**Background**

Sushi shops and caterers press seasoned rice on to seaweed by hand, which is slow and uneven. A rental firm wants a countertop machine that makes flat rice sheets for rolls. Its units go from kitchen to kitchen, are washed daily by staff without training, and must be ready for the next customer after a short workshop check.

**Goals**

- One press of a button gives one sheet. The machine supports 400 sheets an hour, up to six hours a day.
- It serves seaweed up to 190 x 210 mm. Rice covers all but 10 mm at each side.
- The operator sets length up to 180 mm, thickness from 4 to 10 mm, and how firmly the rice is packed.
- It holds 7 kg of cooked rice and keeps it between 30 and 40 °C.
- Whatever touches rice comes out by hand for washing, or can be wiped in place.
- Washed parts can't go back in a wrong place that leaves the machine running badly.

**Constraints**

- Volume is 300 a year. This is a middle-priced product.
- At rest it is at most 430 mm wide, 620 mm deep and 550 mm high. Nothing may extend it beyond 900 mm deep in use.
- Two people carry it: 50 kg at most.
- Supply is 230 V single-phase with earth, at 120 W averaged over a cycle.
- Kitchens are wet, at 10 to 35 °C, with vinegar, salt and starch. Surfaces in the rice's path must suit food.
- Opening any guard, or pressing an emergency stop, halts all drives. One failed contact or relay must not defeat this.
- The workshop repairs it with ordinary hand tools.

The choice of processes and suppliers is open.

**Design reasoning**

**What nine seconds must hold**

At 400 sheets an hour each sheet has 9 s, including the operator's hands. Rice must be loosened, spread, cut and delivered in about 7 s. The loads are small but dirty: up to 9 kg (90 N) of heaped rice on the hopper's floor, a 0.3 kg sheet, and sticky drag that I can't calculate well. Washing and wrong reassembly threaten the machine more than strength does.

**Rolling the sheet and carrying it away**

A press plate makes an even sheet, but each length needs another frame. Rollers set thickness by their gap and length by running time, so I roll.

A fixed landing tray for 210 mm seaweed would bring a body of about 545 mm to 755 mm deep, past the 620 mm limit. A belt needs the same landing, and is harder to wash. I use a table that slides out 250 mm with the sheet and then goes home.

The two large motors have 80 mm flanges, and only 76 mm lies between the base and the table's guides. Rather than raise the whole machine, I stand them behind the hopper, and gears and chains fill a bay on the right. The 4 mm right frame plate separates them from the food.

**Three rollers, one surface speed**

One 80 mm roller works above two of 40 mm, all 180 mm long, which leaves 5 mm of seaweed bare at each side. With the front gap at 6 mm the rear gap is 15 mm, so the heap thins in two steps. The upper roller's 16:32 gearing gives all three the same surface speed: π x 40 mm x 260/360 = 91 mm/s. The table runs at that speed too.

The 25 W gearmotor gives 3.8 N m, or 3.8/0.02 = 190 N along the sheet. Whether the stiffest rice needs more must be tested. 

**A gap that stays where it is set**

Sliding the upper roller in guides needs two screws kept in step, in the wet. Instead it hangs in a folded carrier that swings about its pinion's axis, so the gears keep their centre distance. One eccentric lifts the carrier through an acetal block. A worm with a 3.6° lead turns it and holds by friction.

Seventeen knob turns between jam-nut stops give 3.4 to 11.8 mm. The scale isn't even: a turn moves the eccentric 5 x sin 10° = 0.87 mm in mid-range and almost nothing at the ends.

**Feeding without packing**

Fourteen acetal paddles in rows of five, four and five push the rice forward. Their speed, up to 36 rpm, sets the packing. The motor's 4.5 N m is 100 N at the 45 mm tips, shared by all rows; this also needs a test with cold rice. Pins on the body push tabs on the paddle shafts, so the hopper lifts out with nothing to uncouple.

The paddle chain loads its shaft hard: at peak torque, 5 N m/16.3 mm = 307 N, overhung, puts 307 x 40.4/12 = 1.03 kN on the outer 6900 bearing. Against a usual dynamic rating of 2.7 kN that is about 18 million turns, or 8,000 h at 36 rpm. The static margin is thin, 1.27/1.03 = 1.2 without shocks; a wider bearing spacing must be worked out, and complete bearing units are kept as spares.

**Cutting with limited force**

A motor-driven blade would press with whatever the motor has. Here a spring pulls the PTFE blade down with about 24 N, and a cam lifts it 23 mm, well clear of the thickest sheet. The lift needs roughly 38 N x 11 mm = 0.42 N m from a motor that gives 1 N m.

Spring and lever act on opposite sides, so a 20 x 2 mm tube joins the arms. It twists by about 0.2 mm at the blade.

**The table**

The folded pan runs in acetal guides. Friction of its 2 kg and the sheet is near 7 N, against 50 N from rack and pinion. Past the working stroke the rack leaves the pinion, and the table draws out by hand. Fully out, 0.7 mm of guide play over 168 mm of engagement lets the front droop about 1 mm.

**Washing, and putting it back**

A plunger frees the hopper, which slides back 20 mm and lifts out. Thumb screws and thumb nuts open it. Two latches free the large roller. Side plates and small rollers then lift out.

Left and right journals differ, at 10 and 12 mm on the small rollers, so a reversed roller stops with its thick end above the narrow seat. On the right the short paddle row has a 16 mm spigot and slot, and the long rows' 20 mm spigots don't enter there. With equal ends a row turned end for end would fit too, and then its crank would be on the left and nothing would drive it. So every left spigot is 14 mm wide, in a 14.2 mm slot that no block beside a crank can enter. The left blocks are all alike and may change places. The blade and stand plate are screwed in and wiped in place.

**Making 300 a year**

Frame, carrier and hopper are laser-cut and folded 304, with clinch nuts where a sheet is too thin to thread. The hopper's food surfaces are PTFE-coated after welding. Shafts are turned 304; bearing housings are turned aluminium; sliding parts are machined acetal; rollers are turned HDPE. The shells are vacuum-formed ABS with 1° draft, which needs only simple moulds. Only the paddles, 4,200 a year, earn an injection mould; it parts in the middle of their arms.

Gearmotors, chains, bearings, seals, switches, timer and counter knob are bought.

**Stopping everything**

The stop button, the front cover's switch and a switch at each end of the lid lie in series in two channels. Each channel holds a relay, and both relays' contacts, in series, feed every motor. The stop's plug has 2 mm pitch and the guard switches' plugs 2.5 mm. Motor plugs have three poles and always-live ones two, so a motor can't be plugged in ahead of the relays. Motor leads can still be swapped among themselves, so their plugs must be keyed.

Mains leads cross the frame plate low down, far below the chains. The looms are tied to a chain guard.

**Building and servicing**

Bearing units are built on the bench and fitted to the right plate with gears, worm and cutter motor. Base, table, roller bed, cutter, bay floor, carrier and deck follow, then the large motors, chains, electrics and right shell. The left plate closes the frame, and the spring is hooked in through its window. The left shell comes off with two nuts and two snap catches, the right one with four screws.

**Check against the brief**

- Rate: to be tested. Motions take 0.72 + 1.98 + 0.72 + 0.77 + 2.75 = 6.9 s for a 180 mm sheet, leaving 2 s for hands. One press a sheet awaits the controller's program. The table motor's heating over six hours, at 5.5 s in 9 s, must be worked out.
- Seaweed and width: met; 197 mm between the side stops and 227 mm behind the centre stop; 180 mm of rice leaves at most 5 + 3.5 = 8.5 mm bare at a side, against 10 mm. The seaweed lies over the stops' feet and screw heads, which may mark it and must be sunk into the table top.
- Length: range met; 180 mm needs 1.98 s of a 3 s timer. No encoder corrects it, so repeatability is to be tested.
- Thickness: to be tested. The gap covers 3.4 to 11.8 mm, but the rice springs back behind it.
- Packing: adjustable; its effect is to be tested.
- Rice: to be tested. About 9.5 litres lie below the funnel's front edge, or 7 kg at 0.75 kg/l.
- Warmth: to be tested with the 40 W pad.
- Washing: missed at the seams behind the blade, under the stand plate, behind the funnel's side strips, in the right paddle bearings and in the large roller's bushes, which open only with tools; met elsewhere. Blade and stand plate must be held by fasteners that turn by hand and let them back only one way round; where these find room outside the sheet's path has to be worked out. The rest must open by hand too, without parts changing places.
- Reassembly: met as drawn for rollers and paddle rows. The narrowest block beside a crank has a 16 mm spigot and the left slots are 14.2 mm wide, so no paddle row goes in turned end for end. Missed for the hopper: left 20 mm back, it still lets the lid close; a rib on the lid must prevent that. Missed for the large roller's latches too: left open, they hold the front cover off by less than 1 mm, which its switch may not notice; their stops must hold them further forward.
- Size: met as drawn; 390 x about 560 x 500 mm against 430 x 620 x 550 mm, and about 800 mm deep with the table out, against 900 mm. The hood and the longer table that the front needs reach about 70 mm before the body: 545 + 70 = 615 mm at rest, to be checked against the 620 mm limit, and 615 + 250 = 865 mm with the table out.
- Mass: my sum of pieces is about 44 kg, under 50 kg; to be weighed. Grips for two people must be added.
- Power: to be measured; 0.5 A x 230 V = 115 VA over a cycle.
- Stop on opening and single fault: met in the circuit, to be validated.
- Kitchen and food contact: materials chosen for both, but the bare aluminium heater plate and the bearing housings' faces on the food side need a coating; splash and certification tests remain.
- Repair: met for changing whole units, with hex keys, spanners, screwdrivers, pliers and a pin punch; missed for single bearings, which need a press, so built housings are kept as spares; the firm must be asked if that will do. The short check between customers isn't timed yet.
- Cost: not costed.

The weakest point is the front. Between table and cover 112 mm stays open for the sheet, so a hand can reach the blade. The low spring force and plastic edge limit harm, but a risk assessment must confirm that. The front cover needs a hood that reaches forward over the table, with a mouth that passes the sheet and the 12 mm stops but is at most 20 mm high and, by ISO 13857, at least 120 mm before the blade; the table must be about 60 mm longer in front, to close the hood from below when it is home. About 100 mm of the seaweed stays under the hood when the table is out, so it must be tested whether sheets slide in and out by hand in the 2 s, and whether the table's 50 N can hurt a finger at the mouth.

The model below still lacks the hood with its longer table, and the hand fasteners for blade and stand plate. Both hold up release: the hood for the operator's hands, the fasteners because daily washing depends on them. So do the lid's rib, the latches' stops and the other seams.

design.py (build123d, millimetres) builds the pieces and their assembly, and ends with product, the parts list, where each made piece names the folder of its shop programs. Its other words: bodies: what moves as one, the first standing still; joins: how the copies of a body hold; joints: a tree, each at 0 in the pose drawn; stops: copies that meet at the end of a range; loops: pins that close a linkage; couples: gears, screws, belts and cables; followers: pushed along until they touch; springs: their two ends; cables: drawn only; order: each copy with the way it comes from, and how far; show: about six seconds of the product at work; along: threaded on before the wire is fixed; pushed: stays until it is moved on; carries: the load of its use; yearly: how many are made in a year; spec: the ratings, loads, sizes and flows of such a product; drives: what moves each axis; tools: tool points with their payload. Part 1 of 5:

FILE: design.py
"""Countertop sushi rice sheet machine with a sliding table. x = 0 is the middle of the rollers, y = 0 the lower front."""
import functools
import math

from build123d import *


def polar(centre, radius, angle):
    return (centre[0] + radius * math.cos(math.radians(angle)), centre[1] + radius * math.sin(math.radians(angle)))


def grid(us, vs):
    return [(u, v) for u in us for v in vs]


def square(centre, pitch):
    return grid((centre[0] - pitch / 2, centre[0] + pitch / 2), (centre[1] - pitch / 2, centre[1] + pitch / 2))


# ---- Stock and threads
PLATE, HEAVY, SHEET, THIN = 2.5, 2, 1.5, 1
PITCH = {3: 0.5, 4: 0.7, 5: 0.8, 6: 1}
CLEAR, CLOSE_M4, SLIP = {3: 3.4, 4: 4.5, 5: 5.5, 6: 6.6}, 4.1, 0.02  # SLIP: a reamed hole's play on a dowel or fitted screw
CLINCH, STANDOFF = {3: 4.2, 4: 5.4}, {3: 4.2, 4: 7.1}  # holes for self-clinching nuts and standoffs

# ---- Shell
SHELL_LEFT, SHELL_RIGHT, SHELL_LIP = -140, 240, 119
DEPTH, TOP, BOTTOM = 520, 500, 13
STEP, STEP_Z = 30, 125  # the lower front stands forward; its slope carries the start button
BROW_Z, CROWN_Y = 350, 255  # ends of the front curve
CURVE_R = ((CROWN_Y - STEP) ** 2 + (TOP - BROW_Z) ** 2) / (2 * (TOP - BROW_Z))
CURVE = (CROWN_Y, TOP - CURVE_R)
WALL, DRAFT, EDGE_R, CORNER_R, SHOULDER_R, CREASE_R = 3, 1, 12, 16, 45, (15, 8, 20)
LEFT_WALL = 2.7  # what forming leaves of 3 mm sheet
BAY_EDGE, BAY_REAR = 140.5, DEPTH - 30
NOTCH_Y = (183, 423)  # finger room beside the lid
CHEEK_CUT = [(-5, 101), (14, 101), (14, 119), (44, 141), (44, 236), (-5, 236)]
SHELL_POSTS = [(150, 400), (485, 420)]  # their screws are reached from the hopper's bay
SHELL_CATCHES, CATCH_HOLE, CATCH_FLANGE = grid((150, 440), (56,)), 9, 1.2  # the left shell clicks in below, and has two nuts above
SHELL_BRACKETS, SHELL_SCREW_X, SHELL_BRACKET_SCREWS = (105, 450), 160, grid((-8, 8), (52,))  # the right shell is screwed on from below

# ---- Frame
LEFT, RIGHT, RIGHT_T = -132, 140, 4  # inner faces of the frame plates; the right one carries the drives
LEFT_OUT, RIGHT_OUT = LEFT - PLATE, RIGHT + RIGHT_T
INSET, FOAM_T = 7, 5
BASE_Z, BED_Z, FLOOR_Z, SHELF_Z, DECK_Z = 23, 143, 192.5, 320, 350
FLOOR_Y, BULKHEAD_Y, STAY_Y, REAR_Y = 174, 407, 440, DEPTH - INSET
FEET = grid((-100, 112), (125, 455))
BASE_SCREWS = grid((50, 290, 480), (35,))
BED_SCREWS = grid((105, 153), (131.5,))
DECK_SCREWS = [(62, 361), (116, 385)]
STAY_SCREWS = grid((453,), (78, 94))
FLOOR_SCREWS = grid((245, 370), (182,)) + grid((398,), (225, 290))
REAR_SCREWS = grid((503,), (70, 205, 340, 465))
FRAME_SCREWS = BASE_SCREWS + BED_SCREWS + DECK_SCREWS + STAY_SCREWS
PANEL_POSTS, POST_L = grid((-85, 105), (22,)), 8
HOOK_X, HOOK_Z, HOOK_SCREWS = 85, (338, 370, 494), grid((-15, 15), (348,))  # foot, floor and top of the channel that the lid stands in
DRAINS, DRAIN_D = grid((-60, 60), (200, 400)), 8
FLOOR_NECK, BEAD_W, BEAD_H, KERB_X = (121, 216), 6, 4, 114  # the floor is cut back for the cutter's arms, and sealed all round but at the front
GROMMETS = [(395, 56), (479, 85), (116, 336), (66, 264)]  # the mains leads cross the plate far below the chains
GROMMET_HOLES = (20, 20, 10, 10)
DRIP_X, DRIP_Y, DRIP_SKIRT_Z, DRIP_SCREWS = 7, (20, 290), 82, grid((115, 275), (89,))  # the cover over the table's and the cutter's motor

# ---- Rollers, their gears and the carrier
ROLLER_L, LARGE_D, SMALL_D = 180, 80, 40
GROOVES, GROOVE_PITCH, GROOVE_TIP, GROOVE_ANGLE, ROWS = 33, 5.25, 0.6, 60, 12
LARGE_ROOT, LARGE_RAMP, SMALL_ROOT, SMALL_RAMP = 37, 36.6, 17.5, 17.9  # radii of the groove roots and of the ramps that fan them out
STUB_L = 30  # knurled length in the roller
MODULE, BACKLASH, DRIVE_TEETH, IDLER_TEETH, PINION_TEETH, ROLLER_TEETH, SHIFT = 2, 0.12, 17, 21, 16, 32, 0.3
MESH = MODULE * (DRIVE_TEETH + IDLER_TEETH) / 2
IDLER = (119, 203)
FRONT_WAY, PINION_WAY = -109, 50
REAR_WAY = FRONT_WAY + 7 * 360 / (DRIVE_TEETH + IDLER_TEETH)  # both couplings then stand upright together
FRONT_SMALL, REAR_SMALL, PINION = (polar(IDLER, MESH, way) for way in (FRONT_WAY, REAR_WAY, PINION_WAY))
LARGE = polar(PINION, MODULE * (PINION_TEETH + ROLLER_TEETH) / 2, 180)
SIDE_X, SIDE_T, SADDLE_X, SADDLE_T = 91, 12, 104, 8
SADDLE_SCREWS = (127, 162)
DISC_X, DISC_T, TONGUE_T, TONGUE_L, TONGUE_SLOT = 112.5, 2.5, 5, 7, 5.8
TONGUE_X = DISC_X + TONGUE_L + DISC_T  # with the side plates out, a small roller slides left out of its coupling at any angle
LEFT_JOURNAL, LEFT_NECK, LEFT_STEP = 10, 16, SADDLE_X - TONGUE_L - 0.5  # thinner than on the right, so that no roller goes in the wrong way round
CARRIER_X, CARRIER_Z, ROLLER_GEAR_X, GEAR_W = 106.5, 286, 112, 10
SLOT_WAY, NECK_D, JOURNAL_FIT = 165, 18, 12.1  # the large roller leaves forward and a little upward
LATCH, LATCH_EYE, LATCH_OPEN, LATCH_PIN, LATCH_SHIM, WAVE_GAP = (68, 268), 8, 145, 6, 0.5, 0.7
LATCH_X, LATCH_STOP = CARRIER_X + LATCH_SHIM, polar(polar(LATCH, LATCH_EYE + 2.8, 180 - LATCH_OPEN), 5, 270 - LATCH_OPEN)
THUMB_TAB, TOE_Y, TOE_Z = (118.5, 55, 236), 67.3, 213
CROSS_PIN_D, CROSS_PIN_Z, LEVER_PIN_Z = 4, 13.5, GEAR_W / 2  # through the roller gear's hub and the cutter's lever
SHAFT_D, FLAT = 10, 4.4  # set-screw flat from the axis
KEY, KEY_L, KEYSEAT, KEYWAY = 3, 12, 3.2, 6.4  # DIN 6885 for a 10 mm shaft; the floors of seat and way from the axis

# ---- Bearing housings and the drive bay
SEAL_W, BEARING_W, BEARING_D, BEARING_SEAT, SPACER_L, INNER_SPACER_BORE = 7, 6, 22, 10.01, 6, 10.1  # the seat is 10 m5
BEARING_X = (RIGHT + SEAL_W, RIGHT + SEAL_W + BEARING_W + SPACER_L)
HUB_X = BEARING_X[1] + BEARING_W
NOSE, HUB_L, HUB_D, ROLLER_HUB_D = 3, 8, 22, 26
CLIP_D, CLIP_W = 8, 1.05  # groove for a DIN 6799 8 clip
GEAR_X = HUB_X + NOSE
SET_X = GEAR_X + GEAR_W + HUB_L / 2
STUD_GROOVE, STUD_HEX, STUD_SPIGOT, STUD_THREAD, IDLER_BORE = GEAR_X + GEAR_W + 0.1 - RIGHT_OUT, 22, 12, (6, 12), 14
SHORT_END, LONG_END, SPROCKET_X = 185.5, 202, 189
PINION_KEY, GEAR_KEY, SPROCKET_KEY = ROLLER_GEAR_X + 0.5 + GEAR_W, GEAR_X + GEAR_W, SPROCKET_X + KEY_L / 2
HOUSING_D, HOUSING_FLANGE, HOUSING_BOLTS, HOUSING_WAYS = 28, 5, 17, (90, 210, 330)
CHAIN_PITCH, SPROCKET_TEETH, ROLLER_LINKS, PADDLE_LINKS = 6.35, 16, 46, 20  # 04C chain; centre distances in pitches
MOTOR_X, BIG_MOTOR, SMALL_MOTOR = 170, (80, 66.5, 15, 34, 10, 5), (60, 49.5, 10, 24, 8, 4)  # flange, bolt square, shaft offset, boss, shaft, thread
ROLLER_MOTOR = polar(REAR_SMALL, ROLLER_LINKS * CHAIN_PITCH, 0)
BRACKET_Y, BRACKET_Z, CHAIN_SLIDE = (412, 498), (128.5, 321), (-0.5, 3.5)  # each motor slides to tension its own chain
BRACKET_SCREWS = grid((426, 482), (117, 332.5))
GUARD_X, GUARD_POSTS = RIGHT_OUT + 60, [(185, 290), (225, 212), (370, 215), (370, 305)]

# ---- Thickness setting
THICKNESS = (90, 316)
WORM_TEETH, WORM_D, THROW, ECCENTRIC_D, ECCENTRIC_W = 36, 16, 5, 24, 24  # module 1
WORM_X, WORM_Z, WORM_L = 182, THICKNESS[1] - (WORM_TEETH + WORM_D) / 2, 26
WORM_EARS, WORM_SCREWS = 24, grid((-36,), (-7, 7))  # from the wheel's axis
ECCENTRIC_WAY, ECCENTRIC_FLAT = -26, (0, 8)
KNOB_TURNS = (-6, 11)  # from stop to stop the roller gap rises from 3.4 to 11.8, and the counter from 0000 to 0170
TAIL_D, TAIL_PITCH, STOP_NUT_T, JAM_T, STOP_GUIDE, STOP_GUIDE_L = 8, 1.25, 10, 4, 20, 45  # a nut travels on the worm's tail between two pairs of jam nuts
TAIL_ROOT = -WORM_EARS - 4
STOP_NUT_Z = TAIL_ROOT - 2.5 - 2 * JAM_T - KNOB_TURNS[1] * TAIL_PITCH
JAM_NUTS = [z - k * JAM_T for z in (TAIL_ROOT - 2.5, STOP_NUT_Z - STOP_NUT_T + KNOB_TURNS[0] * TAIL_PITCH) for k in (1, 2)]
TAIL_END, TORQUE_PIN = JAM_NUTS[-1] - 2.25, (0, -13)
WHEEL_W, WHEEL_SCREW_Z, KNOB_FLAT, FORK_W, BLOCK_FLANGE = 8, -9, (68, 80), 20, 5
HANGER_X, HANGER_BOLTS = -13.5, grid((-27,), (56, 72))
BLOCK_BOLTS = grid((-22, 22), (71, 89))

# ---- Cutter: u runs up the stand plate, v stands square on it
SLOPE, EDGE = 30, (54, 155.8)
CUTTER = (192, 197)
BAR_X, ARM_X, STAND_T, STAND_REAR = 128, 123.5, 6, 36.5
HOLDER_U, BLADE_U, BLADE_T, BLADE_LAND, BLADE_BEVEL = -4, 1, 4, 0.5, 30
BAR_TOP, BAR_EARS = 38, (105, 45)  # the ears begin at this x and rise to this v
BLADE_X, HOLDER_ARCH = 105, (90.5, 13)  # the holder stands clear of the thickest sheet when the blade is down
BLADE_V = BAR_TOP - HEAVY  # the blade's back bears on the bar from end to end
SLEEVE_D, BLADE_SLOT = 6, (8, 6.4)  # the screws tighten on sleeves, and the blade is free to expand and to seat
BAR_BOLTS, BAR_HOLES, BLADE_SCREWS = grid((-109, 109), (24,)), grid((-91, 91), (26,)), grid((-97, 97), (9,))
ARM_SCREWS, FITTED_D, FITTED_L = {-1: [(5, 24), (34, 36)], 1: [(5, 24), (16, 24)]}, 5, 4  # left and right; their shoulders locate the bar in reamed holes
CHEEK = [(68, 236, 3), (82, 236, 5), (104, 196)]  # the left arm rises behind the shell's cut-out
ARM_EYE, ARM_PILOT, FLANGE_D, FLANGE_T, FLANGE_R, DOWEL_D = 15, 12, 27, 6, 9.5, 3  # the right arm is screwed and dowelled to a flange of its shaft
FLANGE_SCREWS, FLANGE_DOWEL = [polar((0, 0), FLANGE_R, way) for way in HOUSING_WAYS], polar((0, 0), FLANGE_R, 30)
CROSS_TUBE, TUBE_D, TUBE_WALL, TUBE_LAND, VENT_D = (198, 173), 20, 2, 4, 3.2  # ties the arms together under the bay floor
FINGER_GUARD, FINGER_GUARD_SIZE, FINGER_GUARD_SCREWS = (88, 197), (36, 34, 12), grid((-9, 9), (0,))  # beside the right arm, as high as it rises
STAND_SCREWS = grid((-80, 0, 80), (9,))
LEVER_L, LEVER_EYE, FOLLOWER_D, CAM_D, CAM_THROW, CAM_X, CAM_W, CAM_SCREW_Z = 135, 13, 19, 50, 11, 151, 14, 4
FOLLOWER = polar(CUTTER, LEVER_L, -90)
CAM_GAP = 0.8  # the cam lets go of its follower, so the spring presses the blade on the stand plate
CAM = polar(FOLLOWER, (FOLLOWER_D + CAM_D) / 2 - CAM_THROW + CAM_GAP, 0)
SPRING_FRONT, SPRING_REAR, SPRING_X, SPRING_D, SPRING_WIRE = polar(CUTTER, 45, -90), (314, 152), -112, 14, 2  # 24 N at the blade
SPRING_WINDOW = [(180, 127), (326, 127), (326, 144), (302, 144), (302, 170), (180, 170)]  # the spring is hooked through the left plate
ANCHOR_D, ANCHOR_NECK = 9, 7
ANCHOR_GROOVES = [(SPRING_X - x - 1.1, SPRING_X - x + 1.1) for x in (-ARM_X, LEFT)]
SWITCH_SEATS = [((142, 80), 0), ((272, CAM[1]), 180)]  # cutter up, cutter down
SWITCH_HOLES, SWITCH_SCREWS = (29, 14), grid((-13,), (-6, 6))

# ---- Table
PAN_X, PAN_Z, CHANNEL, HEM, PAN_Y, TOP_T, TRAVEL = 125, 115, 10.5, 15, (-5, 425), 5, 250
TABLE_Z, TOP_LIP, GUIDE_Z = PAN_Z + TOP_T, 4, 101
GROOVE_X, GROOVE_Z, GUIDE_SINK, GUIDE_BORE = PAN_X + 0.6, (PAN_Z - CHANNEL - 0.2, PAN_Z + 0.5), 1, 10
GUIDE_Y, HEM_END, GUIDE_SCREWS = (2, 412), PAN_Y[1] - 5, grid((30, 150, 270, 385), (PAN_Z - CHANNEL / 2,))
COAST, SWITCH_D, SWITCH_HOLE, TABLE_SWITCH_X, TABLE_SWITCH_L = 20, 8, 8.4, GROOVE_X + 0.6, 28
TABLE_SWITCHES = grid((HEM_END - COAST, HEM_END - TRAVEL + COAST), (PAN_Z - CHANNEL / 2,))  # home and out: the hem's end passes them a coasting length early
STRIP_SCREWS = grid((-90, 0, 90), (108,))
CENTRE_STOP, SIDE_STOP, GUIDE_STRIP = (0, 76), (100, 130), (106, 230)
TABLE_SCREWS = grid((-28, 28), (96,)) + grid((-84, 84), (SIDE_STOP[1],)) + grid((-GUIDE_STRIP[0], GUIDE_STRIP[0]), (173, 287))
TABLE_TEETH, RACK_Z, RACK_Y, RACK_SCREWS = 50, 102.5, (28, 400), grid((0,), (36, 393))  # module 1
RACK_GAPS, RACK_TAIL, HEAD_ROOM, MESH_SLIDE = range(-7, 101), 2, (6.5, 2), 1  # behind the last tooth the rack lies 1 above the pinion
TABLE_PINION, TABLE_MOTOR_X = (70, RACK_Z - TABLE_TEETH / 2), 14
LAST_GAP = TABLE_PINION[0] + RACK_GAPS[-1] * math.pi
TABLE_BRACKET_SCREWS = grid((0,), (48, 92))
BUFFERS = grid((-80, 80), (120,))

# ---- Hopper
PADDLE_PITCH, PADDLE_Z, PADDLE_R, PADDLE_L, PADDLE_T, PADDLE_ROWS, HEX = 60, 245, 45, 36, 4, (5, 4, 5), 12
PADDLE_HUB, SPACER_BORE = PADDLE_L - 0.2, SHAFT_D + 0.2
PADDLE_AXES = [(195 + k * PADDLE_PITCH, PADDLE_Z) for k in range(3)]
PADDLE_IDLERS = [(y + PADDLE_PITCH / 2, z + math.sqrt(MESH ** 2 - (PADDLE_PITCH / 2) ** 2)) for y, z in PADDLE_AXES[:2]]
CHAIN_RISE = math.degrees(math.acos((ROLLER_MOTOR[0] - PADDLE_AXES[2][0]) / (PADDLE_LINKS * CHAIN_PITCH)))
PADDLE_MOTOR = polar(PADDLE_AXES[2], PADDLE_LINKS * CHAIN_PITCH, CHAIN_RISE)
TROUGH_X, TROUGH_Y, TROUGH_TOP, HOPPER_Z, RELEASE = 92.5, (174, 366), 275, 196.5, 20
BLOCK, BLOCK_T, SPIGOT, MIDDLE_SPIGOT, LEFT_SPIGOT, CRANK_X = 28, 10, 20, 16, 14, 103  # only the short row enters the middle slots, and no block beside a crank enters on the left
CRANK_T, CRANK_HEX, CRANK_FIT, DRIVE_ARM_X = 8, 8, 8.03, 129  # cranks and drive arms sit on hexagons, in broached hubs
TAB_R, TAB_W, TAB_T, TAB_L, PADDLE_END, END_THREAD = 19, 17, 4, 20.5, 0.2 - CRANK_X, (5, 13)
PIN_D, PIN_L, PIN_SPIGOT, PIN_THREAD = 8, 12, (6, 5), (4, 8.5)  # the crank pin's spigot sits in a reamed hole of its arm
PIN_AT = (TAB_R - TAB_T / 2, (TAB_W + PIN_D) / 2 + 0.1)
PIN_R, PIN_WAY = math.hypot(*PIN_AT), math.degrees(math.atan2(PIN_AT[1], PIN_AT[0]))
FUNNEL_KNEE, FUNNEL_X, FUNNEL_TOP, FUNNEL_REAR = 296, 113.5, 488, 445
FUNNEL_FRONT = [(98, 425), (98, 413), (180, 315), (180, 297)]
FUNNEL_STUDS, TROUGH_STUDS, BOTTOM_STUDS = grid((190, 270, 350), (283,)), grid((225, 285), (268,)), grid((-102.2, 102.2), (285,))
BAYONET = 8  # the funnel drops over the trough's studs so far behind its place and is drawn forward; the lock keeps it there
EAR_X, EAR_Y, NOTCH_X, SETTING_X = 110.5, (232, 352), 104.5, 115.5
LIPS, LIP_L, LIP_SLOT, NOTCH_L = (266, 338), 16, 3.5, 26  # they hold the hopper down until it is pushed back
SETTING_Y, EAR_ROOM = (EAR_Y[0] + EAR_Y[1] + RELEASE) / 2, (EAR_Y[1] - EAR_Y[0] + RELEASE) / 2
SETTING_SCREWS = grid((-SETTING_X, SETTING_X), LIPS)
HEATER_Y, HEATER_SCREWS = 280, grid((-80, 80), (208, 352))
LOCK, LOCK_X, LOCK_BOLTS = (112, 366), (15, -17), grid((14,), (-12, 12))
HOPPER_GUIDES = [(175, 450), (425, 450)]
SENSOR_X, SENSOR_BOLTS, SENSOR_SCREWS = 62, grid((75,), (110, 124)), grid((123, 148.4), (331,))

# ---- Lid, front cover and controls
LID_X, GLAZING = 118, 3
REST_D, REST_L = 26, 28
LID_REST = polar(CURVE, CURVE_R - GLAZING - REST_D / 2, 145)
LID_SWITCH_WAY, LID_SWITCH_X, LID_SWITCH_L, MAGNET_D, MAGNET_T, MAGNET_SEAT = 138, LID_X + 3, 36, 12, 6, 12.1
LID_SWITCHES = [polar(CURVE, CURVE_R - 20, LID_SWITCH_WAY), (486, 482)]  # one at each end, so the lid can't be tipped open about either
HINGE, HINGE_X, HINGE_HOLES, HINGE_BOLT_Y, COVER_SCREW_Z, COVER_OPEN = (25, 352), 94, (-13, 13), 44, 340, 188
COVER_SCREWS = [(side * HINGE_X + dx, COVER_SCREW_Z) for side in (-1, 1) for dx in HINGE_HOLES]
MAGNET_SCREWS, INTERLOCK_SCREWS, INTERLOCK_T = grid((128,), (267, 299)), grid((44.5,), (267, 299)), 10.5
DIAL_Y, DIAL_CUT, TIMER_Z = HINGE[0] + GLAZING, (213, 212.5, 316), 238  # the shell is open behind the dial plate
COLUMN_X, DENSITY_Z, STOP_Z, ROCKER_Z, ROCKER_PITCH, POWER_SWITCH = 186, 189, 94, 48, 37, (58, 137)
BUTTON_HOLE, POT_HOLE, ROCKER_CUT, ROCKER_R = 22.4, 7.4, (22.2, 30.2), 1.6  # IEC 60947-5-1 22 mm hole; snap-in 30 x 22 cut-out
DENSITY_TICKS, TICK_R, SCALE_T = [225 - 27 * k for k in range(11)], (14, 17), 0.5

# ---- Electrics
TRAY_X, TRAY_POSTS = RIGHT_OUT + POST_L, grid((172, 462), (358, 454))
BOARD_X, BOARD_AT, BOARD_SIZE, BOARD_T = TRAY_X + 10, (182, 338), (160, 118), 1.6
BOARD_HOLES = grid((5, 155), (5, 113)) + grid((67, 135), (60, 94))
MAINS_PLUGS = {name: (u, 28) for name, u in zip(("mains", "warmer", "cutter", "roller", "paddles", "table", "supply"), (21, 36, 60, 80, 99.5, 121, 141))}
SIGNAL_PLUGS = {name: (u, 110) for name, u in zip(("stop", "cover", "lid", "timer", "rice", "start", "rocker", "up", "down", "home", "out", "24 V"),
                                                  (17, 31, 45, 58, 70, 80, 89, 99, 111, 123, 135, 145))} | {"rear lid": (31, 99)}
CAPACITORS, SUPPLY, SUPPLY_SCREWS = grid((352,), (366, 392, 418, 444)), (424, 410), grid((0,), (-19.5, 19.5))
CONTROLLER, CONTROLLER_SCREWS = (338, 72), grid((-32, 32), (0,))
GLAND, PROTECTOR, TERMINALS, EARTH = (80, 60), (20, 60), (80, 440), (95, 485)
TERMINAL_SCREWS, TERMINAL_PITCH, TERMINAL_ENTRY = grid((-17, 17), (0,)), 8.5, 15
HOUSINGS = [FRONT_SMALL, REAR_SMALL, PINION, *PADDLE_AXES, CUTTER, THICKNESS]
HOUSING_SCREWS = [polar(at, HOUSING_BOLTS, way) for at in HOUSINGS for way in HOUSING_WAYS]


# ---------------------------------------------------------------- sketches and features
def at_x(x):
    """Sketch in (y, z); extrudes to the right."""
    return Plane.YZ.offset(x)


def at_y(y):
    """Sketch in (x, z); extrudes forward."""
    return Plane.XZ.offset(-y)


def at_z(z):
    return Plane.XY.offset(z)


def moved(points, by, way=1):
    return [(by[0] + way * u, by[1] + way * v) for u, v in points]


def on_slope(u, v):
    return polar(polar(EDGE, u, SLOPE), v, SLOPE + 90)


def outline(plane, corners, r=0):
    """A polygon; a corner's third number, or else r, rounds it."""
    with BuildSketch(plane) as sketch:
        Polygon(*[c[:2] for c in corners], align=None)
        for c in corners:
            if radius := c[2] if len(c) > 2 else r:
                fillet(sketch.vertices().sort_by_distance((c[0], c[1], 0))[0], radius)
    return sketch.sketch


def panel(plane, u0, u1, v0, v1, r=0):
    return outline(plane, [(u0, v0), (u1, v0), (u1, v1), (u0, v1)], r)


def folded(plane, line, t):
    """Section of a sheet bent at a radius of one thickness; the metal lies left of the line."""
    ways = [(Vector(b) - Vector(a)).normalized() for a, b in zip(line, line[1:])]
    face, back = [], []
    for point, a, b in zip(line, ways[:1] + ways, ways + ways[-1:]):
        turn = a.cross(b).Z
        far = Vector(point) + Vector(-a.Y - b.Y, a.X + b.X) * (t / (1 + a.dot(b)))
        near_r, far_r = (0, 0) if abs(turn) < 1e-6 else (2 * t, t) if turn > 0 else (t, 2 * t)
        face.append((*point, near_r))
        back.append((far.X, far.Y, far_r))
    return outline(plane, face + back[::-1])


def discs(plane, points, d):
    with BuildSketch(plane) as sketch:
        with Locations(*points):
            Circle(d / 2)
    return sketch.sketch


def slots(plane, points, length, width, angle=0):
    with BuildSketch(plane) as sketch:
        with Locations(*points):
            SlotOverall(length, width, rotation=angle)
    return sketch.sketch


def link(plane, a, ra, b, rb):
    """Two round eyes and the tapered web between them."""
    way = math.degrees(math.atan2(b[1] - a[1], b[0] - a[0]))
    spread = math.degrees(math.acos((ra - rb) / math.dist(a, b)))
    with BuildSketch(plane) as sketch:
        with BuildLine():
            ThreePointArc(polar(a, ra, way + spread), polar(a, ra, way + 180), polar(a, ra, way - spread))
            ThreePointArc(polar(b, rb, way - spread), polar(b, rb, way), polar(b, rb, way + spread))
            for side in (spread, -spread):
                Line(polar(a, ra, way + side), polar(b, rb, way + side))
        make_face()
    return sketch.sketch


def hexagon(plane, across):
    with BuildSketch(plane) as sketch:
        RegularPolygon(across / 2, 6, major_radius=False)
    return sketch.sketch


def fluted(plane, d, count, flute):
    with BuildSketch(plane) as sketch:
        Circle(d / 2)
        with PolarLocations(d / 2 + flute / 4, count):
            Circle(flute / 2, mode=Mode.SUBTRACT)
    return sketch.sketch


def teeth(plane, module, count, shift=0):
    """Involute teeth of 20 degrees, the first on +x."""
    pressure, pitch = math.radians(20), module * count / 2
    base, tip, root = pitch * math.cos(pressure), pitch + module * (1 + shift), pitch - module * (1.25 - shift)
    thick = module * (math.pi / 2 + 2 * shift * math.tan(pressure)) - BACKLASH

    def half(r):
        roll = math.acos(min(base / r, 1))
        return math.degrees(thick / (2 * pitch) + math.tan(pressure) - pressure - math.tan(roll) + roll)

    start = max(base, root + 0.3 * module)
    foot = half(start) + math.degrees(0.2 * module / root)
    with BuildSketch(plane) as sketch:
        with BuildLine():
            for k in range(count):
                mid = k * 360 / count
                for side in (-1, 1):
                    ThreePointArc(*[polar((0, 0), r, mid + side * half(r)) for r in (start, (start + tip) / 2, tip)])
                    Line(polar((0, 0), root, mid + side * foot), polar((0, 0), start, mid + side * half(start)))
                ThreePointArc(*[polar((0, 0), tip, mid + side * half(tip)) for side in (-1, 0, 1)])
                Line(polar((0, 0), root, mid + foot), polar((0, 0), root, mid + 360 / count - foot))
        make_face()
    return sketch.sketch


def cut(sketch, depth):
    extrude(sketch, amount=depth, mode=Mode.SUBTRACT)


def keep(sketch):
    extrude(sketch, amount=DEPTH + 100, both=True, mode=Mode.INTERSECT)


def drill(plane, points, d, depth):
    cut(discs(plane, points, d), depth)


def tap(plane, points, m, depth):
    """Blind threads, drilled three pitches deeper."""
    drill(plane, points, m, depth)
    drill(plane, points, m - PITCH[m], depth + math.copysign(3 * PITCH[m], depth))


def countersink(plane, points, m, depth):
    """Holes for ISO 10642 screws whose heads are flush with the plane; they run against its normal."""
    drill(plane, points, CLEAR[m], -depth)
    with Locations(*[plane.location * Pos(*p) for p in points]):
        Cone(CLEAR[m] / 2, 1.12 * m, 1.12 * m - CLEAR[m] / 2, align=(Align.CENTER, Align.CENTER, Align.MAX), mode=Mode.SUBTRACT)


def turn(profile, mode=Mode.ADD):
    """Revolves (diameter, z) corners about z; a third number chamfers the corner."""
    points = []
    for before, corner, after in zip(profile[-1:] + profile, profile, profile[1:] + profile[:1]):
        p = Vector(corner[0] / 2, corner[1])
        ends = [p + (Vector(c[0] / 2, c[1]) - p).normalized() * corner[2] for c in (before, after)] if len(corner) > 2 else [p]
        points += [(e.X, e.Y) for e in ends]
    revolve(outline(Plane.XZ, points), Axis.Z, mode=mode)


def set_screw_hole(z):
    """M4, from the bore outward along +x."""
    drill(at_x(0), [(0, z)], 4, 40)


def set_screw_flat(z0, z1):
    cut(panel(at_x(FLAT), -SHAFT_D, SHAFT_D, z0, z1), SHAFT_D)


def keyseat(z):
    cut(slots(at_x(KEYSEAT), [(0, z)], KEY_L, KEY, 90), SHAFT_D)


def keyway():
    cut(panel(at_z(-10), 0, KEYWAY, -KEY / 2, KEY / 2), 40)


def crank_seat(z0, z1):
    """Mills a shaft's end to the hexagon that a crank sits on."""
    with BuildSketch(at_z(z0)) as waste:
        Circle(SHAFT_D)
        RegularPolygon(CRANK_HEX / 2, 6, major_radius=False, rotation=90, mode=Mode.SUBTRACT)
    cut(waste.sketch, z1 - z0)


def side_flanges(z, t, y0, y1, reach):
    """Flanges that lie against both frame plates, on a sheet whose top is at z; reach is negative if they hang down."""
    ends = [(LEFT, z + reach), (LEFT, z - t), (RIGHT, z - t), (RIGHT, z + reach)] if reach > 0 else [(RIGHT, z + reach), (RIGHT, z), (LEFT, z), (LEFT, z + reach)]
    extrude(folded(at_y(y1), ends, t), amount=y1 - y0)


def between_plates(line, t):
    """A folded sheet that spans the bay and leaves room for its side flanges."""
    extrude(folded(at_x(LEFT + 2 * t), line, t), amount=RIGHT - LEFT - 4 * t)


def flange_nut_holes(points, m, t):
    drill(at_x(LEFT), points, CLINCH[m], t)
    drill(at_x(RIGHT), points, CLINCH[m], -t)


def motor_bolts(shaft, motor, way):
    """The bolt square of a gearmotor whose body lies from its shaft toward way."""
    return square(polar(shaft, motor[2], way), motor[1])


def column_seat(x, at, way=180):
    """The drafted face of the control column at a point of its side outline; way is its outward normal there."""
    lean = math.radians(DRAFT)
    ny, nz = polar((0, 0), 1, way)
    origin = (x, *polar(at, -(x - SHELL_LIP) * math.tan(lean), way))
    return Plane(origin, x_dir=(math.cos(lean), -ny * math.sin(lean), -nz * math.sin(lean)), z_dir=(math.sin(lean), ny * math.cos(lean), nz * math.cos(lean)))


DENSITY_SEAT = column_seat(COLUMN_X, (STEP, DENSITY_Z))
START_SEAT = column_seat(COLUMN_X, (STEP / 2, STEP_Z + STEP / 2), 135)
STOP_SEAT = column_seat(COLUMN_X, (0, STOP_Z))
ROCKER_SEATS = [column_seat(COLUMN_X + side * ROCKER_PITCH / 2, (0, ROCKER_Z)) for side in (-1, 1)]
SHELL_SEATS = [column_seat(SHELL_SCREW_X, (y, BOTTOM), -90) for y in SHELL_BRACKETS]
POWER_SEAT = Plane((SHELL_RIGHT, *POWER_SWITCH), x_dir=(0, 1, 0), z_dir=(1, 0, 0))


# ---------------------------------------------------------------- shells, lid and cover
def side_outline(plane, inset, bottom=BOTTOM):
    corners = [(DEPTH, TOP), (DEPTH, bottom), (0, bottom), (0, STEP_Z), (STEP, STEP_Z + STEP), (STEP, BROW_Z)]
    with BuildSketch(plane) as sketch:
        with BuildLine():
            Polyline((CROWN_Y, TOP), *corners)
            RadiusArc((STEP, BROW_Z), (CROWN_Y, TOP), CURVE_R)
        make_face()
        for corner, r in zip(corners, (CORNER_R,) * 3 + CREASE_R):
            fillet(sketch.vertices().sort_by_distance((*corner, 0))[0], r)
        if inset:
            offset(amount=-inset, kind=Kind.INTERSECTION)
    return sketch.sketch


def shoulder(angle, r, wall):
    """What the wide blend takes off the right shell's edge, at an angle forward of the crown."""
    plane = Plane((0, *CURVE), x_dir=(1, 0, 0), z_dir=(0, *polar((0, 0), -1, angle)))
    x, u = SHELL_RIGHT - wall + 0.15, CURVE_R - wall + 0.15 - (SHELL_RIGHT - SHELL_LIP - r) * math.tan(math.radians(DRAFT))
    r -= wall
    with BuildSketch(plane) as sketch:
        with BuildLine():
            RadiusArc((x - r, u), (x, u - r), r)
            Polyline((x, u - r), (x + 5, u - r), (x + 5, u + 5), (x - r, u + 5), (x - r, u))
        make_face()
    return sketch.sketch


@functools.cache
def shell_body(side, wall=0):
    """The outer shape of the right (1) or left (-1) shell, or with a wall the room in it."""
    width = abs(SHELL_RIGHT if side > 0 else SHELL_LEFT) - SHELL_LIP
    with BuildPart() as body:
        rim = side_outline(at_x(side * (SHELL_LIP - wall)), wall * (1 - math.tan(math.radians(DRAFT))), BOTTOM - 20 * (side < 0))
        extrude(rim, amount=side * width, taper=DRAFT)
        fillet(body.faces().sort_by(Axis.X)[-(side > 0)].edges(), EDGE_R - wall)
        if side > 0:
            radii = (SHOULDER_R, 44, 41, 36.5, 31, 25.5, 20, 14.5, 10)
            sections = [shoulder(9 * k, r, wall) for k, r in enumerate(radii)]
            blend = Solid.make_loft([s.face().outer_wire() for s in sections])
            add(blend.fuse(Solid.extrude(sections[0].face(), (0, DEPTH, 0))), mode=Mode.SUBTRACT)
    return body.part


def make_right_shell():
    with BuildPart() as shell:
        add(shell_body(1))
        add(shell_body(1, WALL), mode=Mode.SUBTRACT)
        cut(panel(at_x(BAY_EDGE), -5, BAY_REAR, 0, BROW_Z), -30)  # the bay's opening and the underside
        cut(panel(at_x(BAY_EDGE), *NOTCH_Y, TOP - 40, TOP + 5), -30)
        cut(panel(at_y(STEP + 10), BAY_EDGE - 10, *DIAL_CUT, 4), 20)
        for seat, d in ((DENSITY_SEAT, POT_HOLE), (START_SEAT, BUTTON_HOLE), (STOP_SEAT, BUTTON_HOLE), *[(seat, CLEAR[5]) for seat in SHELL_SEATS]):
            drill(seat.offset(1), [(0, 0)], d, -WALL - 2)
        for seat in (*ROCKER_SEATS, POWER_SEAT):
            cut(panel(seat.offset(1), -ROCKER_CUT[0] / 2, ROCKER_CUT[0] / 2, -ROCKER_CUT[1] / 2, ROCKER_CUT[1] / 2, ROCKER_R), -WALL - 2)
    return shell.part


def make_left_shell():
    with BuildPart() as shell:
        add(shell_body(-1))
        add(shell_body(-1, LEFT_WALL), mode=Mode.SUBTRACT)
        cut(outline(at_x(SHELL_LEFT - 1), CHEEK_CUT, 4), 30)  # room for the table and the cutter
        cut(panel(at_x(SHELL_LEFT - 1), -5, DEPTH + 5, -10, BOTTOM), 30)
    return shell.part


def make_shell_post():
    length = SHELL_RIGHT - WALL - RIGHT_OUT  # bonded into the right shell
    with BuildPart() as post:
        turn([(0, 0), (20, 0, 0.5), (20, length, 0.5), (0, length)])
        tap(Plane.XY, [(0, 0)], 4, 12)
    return post.part


def make_shell_bracket():
    seat = column_seat(SHELL_SCREW_X, (0, BOTTOM), -90).offset(-WALL)
    heel, toe = (seat.origin + seat.x_dir * (x - seat.origin.X) / seat.x_dir.X for x in (RIGHT_OUT, SHELL_SCREW_X + 9))
    with BuildPart() as bracket:  # its foot lies on the shell's drafted floor
        extrude(folded(at_y(16), [(RIGHT_OUT, 60), (heel.X, heel.Z), (toe.X, toe.Z)], PLATE), amount=32)
        drill(at_x(RIGHT_OUT), SHELL_BRACKET_SCREWS, CLEAR[4], PLATE)
        drill(seat, [(0, 0)], CLINCH[4], -PLATE)
    return bracket.part


def make_lid():
    start, rear = 155.5, REAR_Y + 0.2
    with BuildPart() as lid:
        with BuildSketch(at_x(-LID_X)) as section:
            with BuildLine():
                for inside in (0, GLAZING):
                    RadiusArc(polar(CURVE, CURVE_R - inside, start), (CROWN_Y, TOP - inside), CURVE_R - inside)
                    FilletPolyline((CROWN_Y, TOP - inside), (rear + GLAZING - inside, TOP - inside), (rear + GLAZING - inside, TOP - 20), radius=2 * GLAZING - inside)
                Line(polar(CURVE, CURVE_R, start), polar(CURVE, CURVE_R - GLAZING, start))
                Line((rear, TOP - 20), (rear + GLAZING, TOP - 20))
            make_face()
        extrude(amount=2 * LID_X)
    return lid.part


def make_magnet_holder():
    inner, ways = CURVE_R - GLAZING, (LID_SWITCH_WAY - 2.4, LID_SWITCH_WAY + 2.4)
    with BuildPart() as holder:  # cemented into the lid
        extrude(outline(at_x(LID_X), [polar(CURVE, CURVE_R, way) for way in ways] + [(*polar(CURVE, inner - 26, way), 4) for way in ways[::-1]]).face(), amount=MAGNET_T + 2, dir=(-1, 0, 0))
        keep(discs(at_x(0), [CURVE], 2 * inner))
        drill(at_x(LID_X), LID_SWITCHES[:1], MAGNET_SEAT, -MAGNET_T)
    return holder.part


def make_rear_magnet_holder():
    (y, z), half, under = LID_SWITCHES[1], MAGNET_D / 2 + 2, TOP - GLAZING
    with BuildPart() as holder:  # cemented into the lid
        extrude(outline(at_x(LID_X - MAGNET_T - 2), [(y - half, z - half, 4), (y + half, z - half, 4), (y + half, under), (y - half, under)]), amount=MAGNET_T + 2)
        drill(at_x(LID_X), [(y, z)], MAGNET_SEAT, -MAGNET_T)
    return holder.part


def make_lid_rest():
    with BuildPart() as rest:  # its neck passes under the shell's lip
        turn([(0, 0), (14, 0, 0.5), (14, REST_L - 6), (REST_D, REST_L - 6, 0.5), (REST_D, REST_L, 1), (0, REST_L)])
        tap(Plane.XY, [(0, 0)], 4, 11)
    return rest.part


def make_front_cover():
    with BuildPart() as cover:
        extrude(panel(at_y(DIAL_Y), -117, 142, 232, 347, 3), amount=GLAZING)
        drill(at_y(DIAL_Y), COVER_SCREWS + MAGNET_SCREWS, CLEAR[4], GLAZING)
    return cover.part


def make_dial_plate():
    with BuildPart() as plate:
        extrude(outline(at_y(DIAL_Y + SHEET), [(RIGHT + SHEET, 210), (217, 210, 14), (217, 320, 14), (RIGHT + SHEET, 320)]), amount=SHEET)
        extrude(folded(at_z(217), [(RIGHT - SHEET, 51.5), (RIGHT - SHEET, DIAL_Y), (150, DIAL_Y)], SHEET), amount=96)
        drill(at_x(RIGHT), INTERLOCK_SCREWS, CLEAR[4], -SHEET)
        drill(at_y(DIAL_Y), [(WORM_X, WORM_Z)], 11, -SHEET)
        drill(at_y(DIAL_Y), moved([TORQUE_PIN], (WORM_X, WORM_Z)), CLEAR[4], -SHEET)  # holds the counter's face upright
        cut(panel(at_y(DIAL_Y), WORM_X - 22.6, WORM_X + 22.6, TIMER_Z - 22.6, TIMER_Z + 22.6), -SHEET)  # DIN 43700 cut-out 45 x 45
    return plate.part


def make_lower_panel():
    low = BASE_Z - POST_L - SHEET
    with BuildPart() as front:
        extrude(folded(at_x(-118), [(14, 101), (0, 101), (0, low), (30, low)], SHEET), amount=257.5)
        drill(at_z(BASE_Z - POST_L), PANEL_POSTS, CLEAR[4], -SHEET)
    return front.part


def make_rack_hook():
    foot, floor, top = HOOK_Z
    with BuildPart() as hook:
        extrude(folded(at_x(-25), [(REAR_Y + 29, top), (REAR_Y + 29, floor), (REAR_Y, floor), (REAR_Y, foot)], SHEET), amount=50)
        keep(outline(at_y(0), [(-25, foot, 3), (25, foot, 3), (25, top, 12), (-25, top, 12)]))
        drill(at_y(REAR_Y), HOOK_SCREWS, CLEAR[3], -SHEET)
    return hook.part


# ---------------------------------------------------------------- frame: its panels share the product's origin
def frame_plate(x, t):
    """The outline and the holes that both frame plates have."""
    extrude(side_outline(at_x(x), INSET), amount=t)
    drill(at_x(x), FRAME_SCREWS + [LID_REST], CLEAR[4], t)
    drill(at_x(x), FLOOR_SCREWS + REAR_SCREWS, CLEAR[3], t)


def make_left_plate():
    face = at_x(LEFT_OUT)
    with BuildPart() as plate:
        frame_plate(LEFT_OUT, PLATE)
        cut(outline(face, [(0, 110), (INSET, 110), (INSET, 122), (STEP + INSET, 140, 8), (STEP + INSET, 160), (0, 160)]), PLATE)
        cut(outline(face, SPRING_WINDOW, 4), PLATE)
        drill(face, [PINION, CUTTER, SPRING_REAR] + SHELL_POSTS, CLEAR[4], PLATE)
        drill(face, SHELL_CATCHES, CATCH_HOLE, PLATE)
        drill(face, GUIDE_SCREWS + HOPPER_GUIDES, CLINCH[4], PLATE)
    return plate.part


def make_right_plate():
    face = at_x(RIGHT)
    with BuildPart() as plate:  # the drive bay's side
        frame_plate(RIGHT, RIGHT_T)
        drill(face, HOUSINGS, HOUSING_D + 0.2, RIGHT_T)
        drill(face, HOUSING_SCREWS, 3, RIGHT_T)
        drill(face, [IDLER] + PADDLE_IDLERS, STUD_SPIGOT, RIGHT_T)
        drill(face, TABLE_SWITCHES, SWITCH_D, RIGHT_T)
        drill(face, LID_SWITCHES, 12.3, RIGHT_T)
        drill(face, DRIP_SCREWS, CLEAR[3], RIGHT_T)
        drill(face, [CAM], SMALL_MOTOR[3] + 0.3, RIGHT_T)
        drill(face, motor_bolts(CAM, SMALL_MOTOR, 0) + SHELL_POSTS + GUARD_POSTS, CLEAR[4], RIGHT_T)
        cut(panel(face, *BRACKET_Y, BRACKET_Z[0] + 5, BRACKET_Z[1] - 5, 2), RIGHT_T)
        drill(face, GUIDE_SCREWS + BRACKET_SCREWS + INTERLOCK_SCREWS + worm_screws() + switch_screws() + shell_bracket_screws(), 4, RIGHT_T)
        drill(face, moved(CONTROLLER_SCREWS, CONTROLLER) + moved(FINGER_GUARD_SCREWS, FINGER_GUARD), 4, RIGHT_T)
        drill(face, TRAY_POSTS, STANDOFF[4], RIGHT_T)
        for at, d in zip(GROMMETS, GROMMET_HOLES):
            drill(face, [at], d, RIGHT_T)
    return plate.part


def shell_bracket_screws():
    return [p for y in SHELL_BRACKETS for p in moved(SHELL_BRACKET_SCREWS, (y, 0))]


def worm_screws():
    return [p for way in (1, -1) for p in moved(WORM_SCREWS, (THICKNESS[0], WORM_Z), way)]


def switch_screws():
    return [p for at, way in SWITCH_SEATS for p in moved(SWITCH_SCREWS, at, -1 if way else 1)]


def make_base():
    with BuildPart() as base:
        side_flanges(BASE_Z + HEAVY, HEAVY, 14, REAR_Y - 22, 18)
        cut(panel(at_z(BASE_Z), RIGHT - 2 * HEAVY - 1, RIGHT + 5, CAM[0] - 24, CAM[0] + 44), 30)  # room for the cutter's motor
        extrude(panel(at_z(BASE_Z), LEFT + 2 * HEAVY, RIGHT - 2 * HEAVY, REAR_Y - 22, REAR_Y - 3), amount=HEAVY)
        extrude(folded(at_x(-112), [(SHEET, 54), (SHEET, BASE_Z), (30, BASE_Z)], HEAVY), amount=244)
        flange_nut_holes(BASE_SCREWS, 4, HEAVY)
        drill(at_z(BASE_Z), FEET, CLEAR[6], HEAVY)
        drill(at_z(BASE_Z), DRAINS, DRAIN_D, HEAVY)
        drill(at_z(BASE_Z), TABLE_BRACKET_SCREWS + [EARTH], CLINCH[4], HEAVY)
        drill(at_z(BASE_Z), moved(TERMINAL_SCREWS, TERMINALS), CLINCH[3], HEAVY)
        drill(at_z(BASE_Z), PANEL_POSTS, STANDOFF[4], HEAVY)
    return base.part


def make_roller_bed():
    ridge = on_slope(26, -STAND_T)
    with BuildPart() as bed:
        between_plates([(FLOOR_Y, BED_Z + 11), (FLOOR_Y, BED_Z), (ridge[0], BED_Z), ridge, on_slope(-9, -STAND_T)], HEAVY)  # the rear lip keeps crumbs off the table
        side_flanges(BED_Z, HEAVY, 92, FLOOR_Y - 4, -18.5)
        flange_nut_holes(BED_SCREWS, 4, HEAVY)
        drill(stand_plane(-STAND_T), STAND_SCREWS, CLINCH[4], -HEAVY)
        drill(at_z(BED_Z), saddle_screws(), CLEAR[4], -HEAVY)
    return bed.part


def stand_plane(v):
    """Sketch in (x, u), at v above the stand plate."""
    return Plane((0, *on_slope(0, v)), x_dir=(1, 0, 0), z_dir=(0, *polar((0, 0), 1, SLOPE + 90)))


def saddle_screws():
    return grid((-SADDLE_X - SADDLE_T / 2, SADDLE_X + SADDLE_T / 2), SADDLE_SCREWS)

@functools.cache
def make_bay_floor():
    x, y = FLOOR_NECK
    with BuildPart() as floor:
        between_plates([(REAR_Y - 4, SHELF_Z), (BULKHEAD_Y, SHELF_Z), (BULKHEAD_Y, FLOOR_Z), (FLOOR_Y, FLOOR_Z)], SHEET)
        keep(outline(Plane.XY, [(-x, 0), (x, 0), (x, y, 3), (150, y), (150, DEPTH), (-150, DEPTH), (-150, y), (-x, y, 3)]))
        side_flanges(FLOOR_Z, SHEET, 230, 385, -17)
        extrude(folded(at_z(212), [(RIGHT, BULKHEAD_Y - 16), (RIGHT, BULKHEAD_Y + SHEET), (LEFT, BULKHEAD_Y + SHEET), (LEFT, BULKHEAD_Y - 16)], SHEET), amount=90)
        flange_nut_holes(FLOOR_SCREWS, 3, SHEET)
        drill(at_z(FLOOR_Z), HEATER_SCREWS, CLINCH[4], -SHEET)
        drill(at_z(FLOOR_Z), SETTING_SCREWS, CLEAR[4], -SHEET)
    return floor.part


def make_bay_seal():
    neck, rear = FLOOR_NECK[1], REAR_Y - SHEET
    with BuildPart() as bead:  # closes the floor's seams to the plates and the rear panel, and leads water past its cut-outs
        for x, wall, side in ((LEFT, LEFT, -1), (RIGHT - BEAD_W, RIGHT, 1)):
            extrude(outline(at_x(x), [(neck, FLOOR_Z), (BULKHEAD_Y, FLOOR_Z, SHEET), (BULKHEAD_Y, SHELF_Z, 2 * SHEET), (rear, SHELF_Z), (rear, SHELF_Z + BEAD_H),
                                      (BULKHEAD_Y - BEAD_H, SHELF_Z + BEAD_H, 2 * SHEET + BEAD_H), (BULKHEAD_Y - BEAD_H, FLOOR_Z + BEAD_H), (neck, FLOOR_Z + BEAD_H)]), amount=BEAD_W)
            extrude(panel(at_z(FLOOR_Z), *sorted((side * KERB_X, wall)), neck, neck + BEAD_H), amount=BEAD_H)
            extrude(panel(at_z(FLOOR_Z), *sorted((side * KERB_X, side * (KERB_X + BEAD_H))), FLOOR_Y + 1, neck), amount=BEAD_H)
        extrude(panel(at_z(SHELF_Z), LEFT, RIGHT, rear - BEAD_W, rear), amount=BEAD_H)
        add([make_bay_floor(), make_rear_panel()], mode=Mode.SUBTRACT)
        for x, side in ((LEFT, 1), (RIGHT, -1)):
            cut(panel(at_x(x), REAR_Y - 15, REAR_Y, SHELF_Z, SHELF_Z + BEAD_H), side * SHEET)
    return bead.part


def make_heater_plate():
    with BuildPart() as plate:
        extrude(panel(at_z(FLOOR_Z), -88, 88, HEATER_Y - 80, HEATER_Y + 80, 5), amount=HOPPER_Z - FLOOR_Z)
        countersink(at_z(HOPPER_Z), HEATER_SCREWS, 4, HOPPER_Z - FLOOR_Z)
    return plate.part


def lock_bolts():
    return moved(LOCK_BOLTS, (LOCK_X[0], LOCK[0])) + moved(LOCK_BOLTS, (LOCK_X[1], LOCK[0]), -1)


def hinge_bolts():
    return [(x, HINGE_BOLT_Y) for x, _ in COVER_SCREWS]


def make_deck():
    with BuildPart() as deck:
        between_plates([(132, DECK_Z), (34, DECK_Z), (34, DECK_Z - 14)], HEAVY)
        side_flanges(DECK_Z, HEAVY, 48, 132, 50)
        cut(outline(at_x(LEFT), [(47, 366), (118, 401), (47, 401)]), RIGHT - LEFT)
        flange_nut_holes(DECK_SCREWS, 4, HEAVY)
        drill(at_z(DECK_Z), lock_bolts() + hinge_bolts(), CLINCH[4], -HEAVY)
        drill(at_z(DECK_Z), HANGER_BOLTS + SENSOR_BOLTS, CLEAR[4], -HEAVY)
    return deck.part


def make_rear_stay():
    with BuildPart() as stay:
        extrude(panel(at_y(STAY_Y + HEAVY), LEFT + 2 * HEAVY, RIGHT - 2 * HEAVY, 70, 131), amount=HEAVY)
        extrude(folded(at_z(70), [(LEFT, STAY_Y + 21), (LEFT, STAY_Y), (RIGHT, STAY_Y), (RIGHT, STAY_Y + 21)], HEAVY), amount=32)
        flange_nut_holes(STAY_SCREWS, 4, HEAVY)
        drill(at_y(STAY_Y), BUFFERS, CLINCH[4], -HEAVY)
    return stay.part


def hook_screws():
    return [p for side in (-1, 1) for p in moved(HOOK_SCREWS, (side * HOOK_X, 0))]


@functools.cache
def make_rear_panel():
    face = at_y(REAR_Y)
    with BuildPart() as rear:
        extrude(panel(face, LEFT + 2 * SHEET, RIGHT - 2 * SHEET, BASE_Z, TOP - 12), amount=SHEET)
        extrude(folded(at_z(50), [(RIGHT, REAR_Y - 15), (RIGHT, REAR_Y), (LEFT, REAR_Y), (LEFT, REAR_Y - 15)], SHEET), amount=428)
        extrude(folded(at_x(-116), [(REAR_Y, 470), (REAR_Y, TOP - GLAZING), (REAR_Y - 16, TOP - GLAZING)], SHEET), amount=232)
        flange_nut_holes(REAR_SCREWS, 3, SHEET)
        drill(face, hook_screws(), CLINCH[3], SHEET)
        drill(face, [GLAND], 16.3, SHEET)
        drill(face, [PROTECTOR], 12.3, SHEET)
        cut(slots(face, grid((-10, 70), [150 + 14 * k for k in range(4)] + [255 + 14 * k for k in range(4)]), 64, 4), SHEET)  # the motors' vents
    return rear.part


def make_motor_bracket():
    (low, high), top = BRACKET_Z, MOTOR_X + PLATE
    line = [(RIGHT_OUT, high + 19), (RIGHT_OUT, high - PLATE), (MOTOR_X, high - PLATE), (MOTOR_X, low + PLATE), (RIGHT_OUT, low + PLATE), (RIGHT_OUT, low - 19)]
    with BuildPart() as bracket:
        extrude(folded(at_y(BRACKET_Y[1]), line, PLATE), amount=BRACKET_Y[1] - BRACKET_Y[0])
        drill(at_x(RIGHT_OUT), BRACKET_SCREWS, CLEAR[4], PLATE)
        for points, d in (([ROLLER_MOTOR, PADDLE_MOTOR], BIG_MOTOR[3] + 0.3), (big_motor_bolts(), CLEAR[5])):
            cut(slots(at_x(top), moved(points, (sum(CHAIN_SLIDE) / 2, 0)), d + CHAIN_SLIDE[1] - CHAIN_SLIDE[0], d), -PLATE)
    return bracket.part


def big_motor_bolts():
    return motor_bolts(ROLLER_MOTOR, BIG_MOTOR, 0) + motor_bolts(PADDLE_MOTOR, BIG_MOTOR, 0)


def make_table_motor_bracket():
    floor = BASE_Z + HEAVY
    with BuildPart() as bracket:
        extrude(folded(at_y(TABLE_PINION[0] + 33), [(-10, floor), (TABLE_MOTOR_X, floor), (TABLE_MOTOR_X, GUIDE_Z - THIN)], PLATE), amount=66)
        drill(at_z(floor), TABLE_BRACKET_SCREWS, CLEAR[4], PLATE)
        for points, d in (([TABLE_PINION], SMALL_MOTOR[3] + 0.3), (motor_bolts(TABLE_PINION, SMALL_MOTOR, -90), CLEAR[4])):  # to set the mesh with the rack
            cut(slots(at_x(TABLE_MOTOR_X), points, d + 2 * MESH_SLIDE, d, 90), -PLATE)
    return bracket.part


def make_drip_cover():
    (front, rear), low, bend, room = DRIP_Y, DRIP_SKIRT_Z, 2 * THIN, SMALL_MOTOR[0] / 2 + 1.5
    with BuildPart() as cover:  # lies on the table motor's bracket and tight under the right guide; its skirts shed water to the base's drains
        extrude(folded(at_y(rear - bend), [(RIGHT, low), (RIGHT, GUIDE_Z), (DRIP_X, GUIDE_Z), (DRIP_X, low + 4)], THIN), amount=rear - front - 2 * bend)
        extrude(folded(at_x(DRIP_X + bend), [(rear, low), (rear, GUIDE_Z), (front, GUIDE_Z), (front, low)], THIN), amount=RIGHT - DRIP_X - 2 * bend)
        cut(panel(at_x(RIGHT), DRIP_SCREWS[0][0] + 8, CAM[0] + SMALL_MOTOR[2] + room, 0, CAM[1] + room, 2), -THIN)  # room for the cutter's motor and its switch's screws
        drill(at_x(RIGHT), DRIP_SCREWS, CLINCH[3], -THIN)
    return cover.part


def make_switch_bracket():
    with BuildPart() as bracket:  # stands on z = 0
        extrude(folded(at_y(12), [(-21, 0), (0, 0), (0, 40)], PLATE), amount=24)
        drill(Plane.XY, SWITCH_SCREWS, CLEAR[4], PLATE)
        drill(at_x(0), grid((0,), SWITCH_HOLES), SWITCH_HOLE, -PLATE)
    return bracket.part


def board_holes():
    return moved(BOARD_HOLES, BOARD_AT)


def make_electrics_tray():
    face = at_x(TRAY_X)
    with BuildPart() as tray:
        extrude(outline(face, [(164, 332), (348, 332), (348, 350), (470, 350), (470, 462), (164, 462)], 4), amount=SHEET)
        drill(face, TRAY_POSTS, CLEAR[4], SHEET)
        drill(face, board_holes(), STANDOFF[3], SHEET)
        drill(face, CAPACITORS, CLINCH[3], SHEET)
        drill(face, moved(SUPPLY_SCREWS, SUPPLY), CLEAR[3], SHEET)
    return tray.part


def make_chain_guard():
    face = at_x(GUARD_X)
    with BuildPart() as guard:  # keeps the looms off the gears and chains
        extrude(panel(face, 135, 378, 156, 315, 6), amount=SHEET)
        drill(face, GUARD_POSTS, CLEAR[4], SHEET)
        cut(slots(face, grid(range(190, 350, 22), (170, 300)), 8, 3, 90), SHEET)  # for cable ties
    return guard.part


def make_control_board():
    with BuildPart() as board:
        extrude(panel(Plane.XY, 0, BOARD_SIZE[0], 0, BOARD_SIZE[1]), amount=BOARD_T)
        drill(Plane.XY, BOARD_HOLES, 3.2, BOARD_T)
    return board.part


# ---------------------------------------------------------------- drive shafts and gears: z runs to the right
def make_bearing_housing():
    bore, end, shoulder_z = HUB_X - RIGHT, HUB_X - RIGHT + 2, RIGHT_T + HOUSING_FLANGE
    with BuildPart() as housing:  # two 6900 bearings and a lip seal
        turn([(BEARING_D, 0, 0.5), (HOUSING_D, 0, 0.5), (HOUSING_D, RIGHT_T), (40, RIGHT_T, 0.3), (40, shoulder_z, 0.3), (HOUSING_D, shoulder_z),
              (HOUSING_D, end, 0.5), (19, end), (19, bore), (BEARING_D, bore)])
        drill(at_z(RIGHT_T), [polar((0, 0), HOUSING_BOLTS, way) for way in HOUSING_WAYS], CLEAR[3], HOUSING_FLANGE)
    return housing.part


def make_bearing_spacer():
    with BuildPart() as spacer:
        turn([(19, 0), (21.8, 0, 0.3), (21.8, SPACER_L, 0.3), (19, SPACER_L)])
    return spacer.part


def make_inner_spacer():
    with BuildPart() as spacer:  # carries the pressing force from one inner ring to the other; its rib centres it for the shaft
        turn([(INNER_SPACER_BORE, 0), (13.5, 0), (13.5, 1), (18.4, 1, 0.3), (18.4, SPACER_L - 1, 0.3), (13.5, SPACER_L - 1), (13.5, SPACER_L), (INNER_SPACER_BORE, SPACER_L)])
    return spacer.part


def drive_shaft(inner, end, *keys):
    """From the corners of its inner end: the seal's land, the bearing seat and the keyseats. z is the product's x."""
    turn(inner + [(12, BEARING_X[0], 0.3), (BEARING_SEAT, BEARING_X[0]), (BEARING_SEAT, HUB_X), (SHAFT_D, HUB_X + 0.5), (SHAFT_D, end, 0.5), (0, end)])
    for z in keys:
        keyseat(z)


def make_coupling_shaft():
    start = TONGUE_X + 0.5
    with BuildPart() as shaft:
        drive_shaft([(0, start), (18, start, 0.5), (18, RIGHT - 1, 0.5), (12, RIGHT - 1)], LONG_END, GEAR_KEY, SPROCKET_KEY)
        cut(panel(at_z(start), -10, 10, -TONGUE_SLOT / 2, TONGUE_SLOT / 2), TONGUE_L)
    return shaft.part


def make_pinion_shaft():
    start, collar = CARRIER_X - PLATE - 0.4, ROLLER_GEAR_X + GEAR_W + HUB_L + 0.5
    with BuildPart() as shaft:  # the carrier swings on its inner end
        drive_shaft([(0, start), (SHAFT_D - 0.04, start, 0.5), (SHAFT_D - 0.04, collar), (12, collar, 0.3)], SHORT_END, PINION_KEY, GEAR_KEY)
    return shaft.part


def arm_shaft(end, *keys):
    """A drive shaft whose inner end takes a drive arm on a hexagon."""
    start, collar = DRIVE_ARM_X + 0.2, DRIVE_ARM_X + CRANK_T
    drive_shaft([(0, start), (SHAFT_D, start, 1), (SHAFT_D, collar), (16, collar, 0.3), (16, RIGHT - 1, 0.5), (12, RIGHT - 1)], end, *keys)
    crank_seat(start, collar)
    tap(at_z(start), [(0, 0)], *END_THREAD)


def make_crank_shaft():
    with BuildPart() as shaft:
        arm_shaft(SHORT_END, GEAR_KEY)
    return shaft.part


def make_paddle_input_shaft():
    with BuildPart() as shaft:
        arm_shaft(LONG_END, GEAR_KEY, SPROCKET_KEY)
    return shaft.part
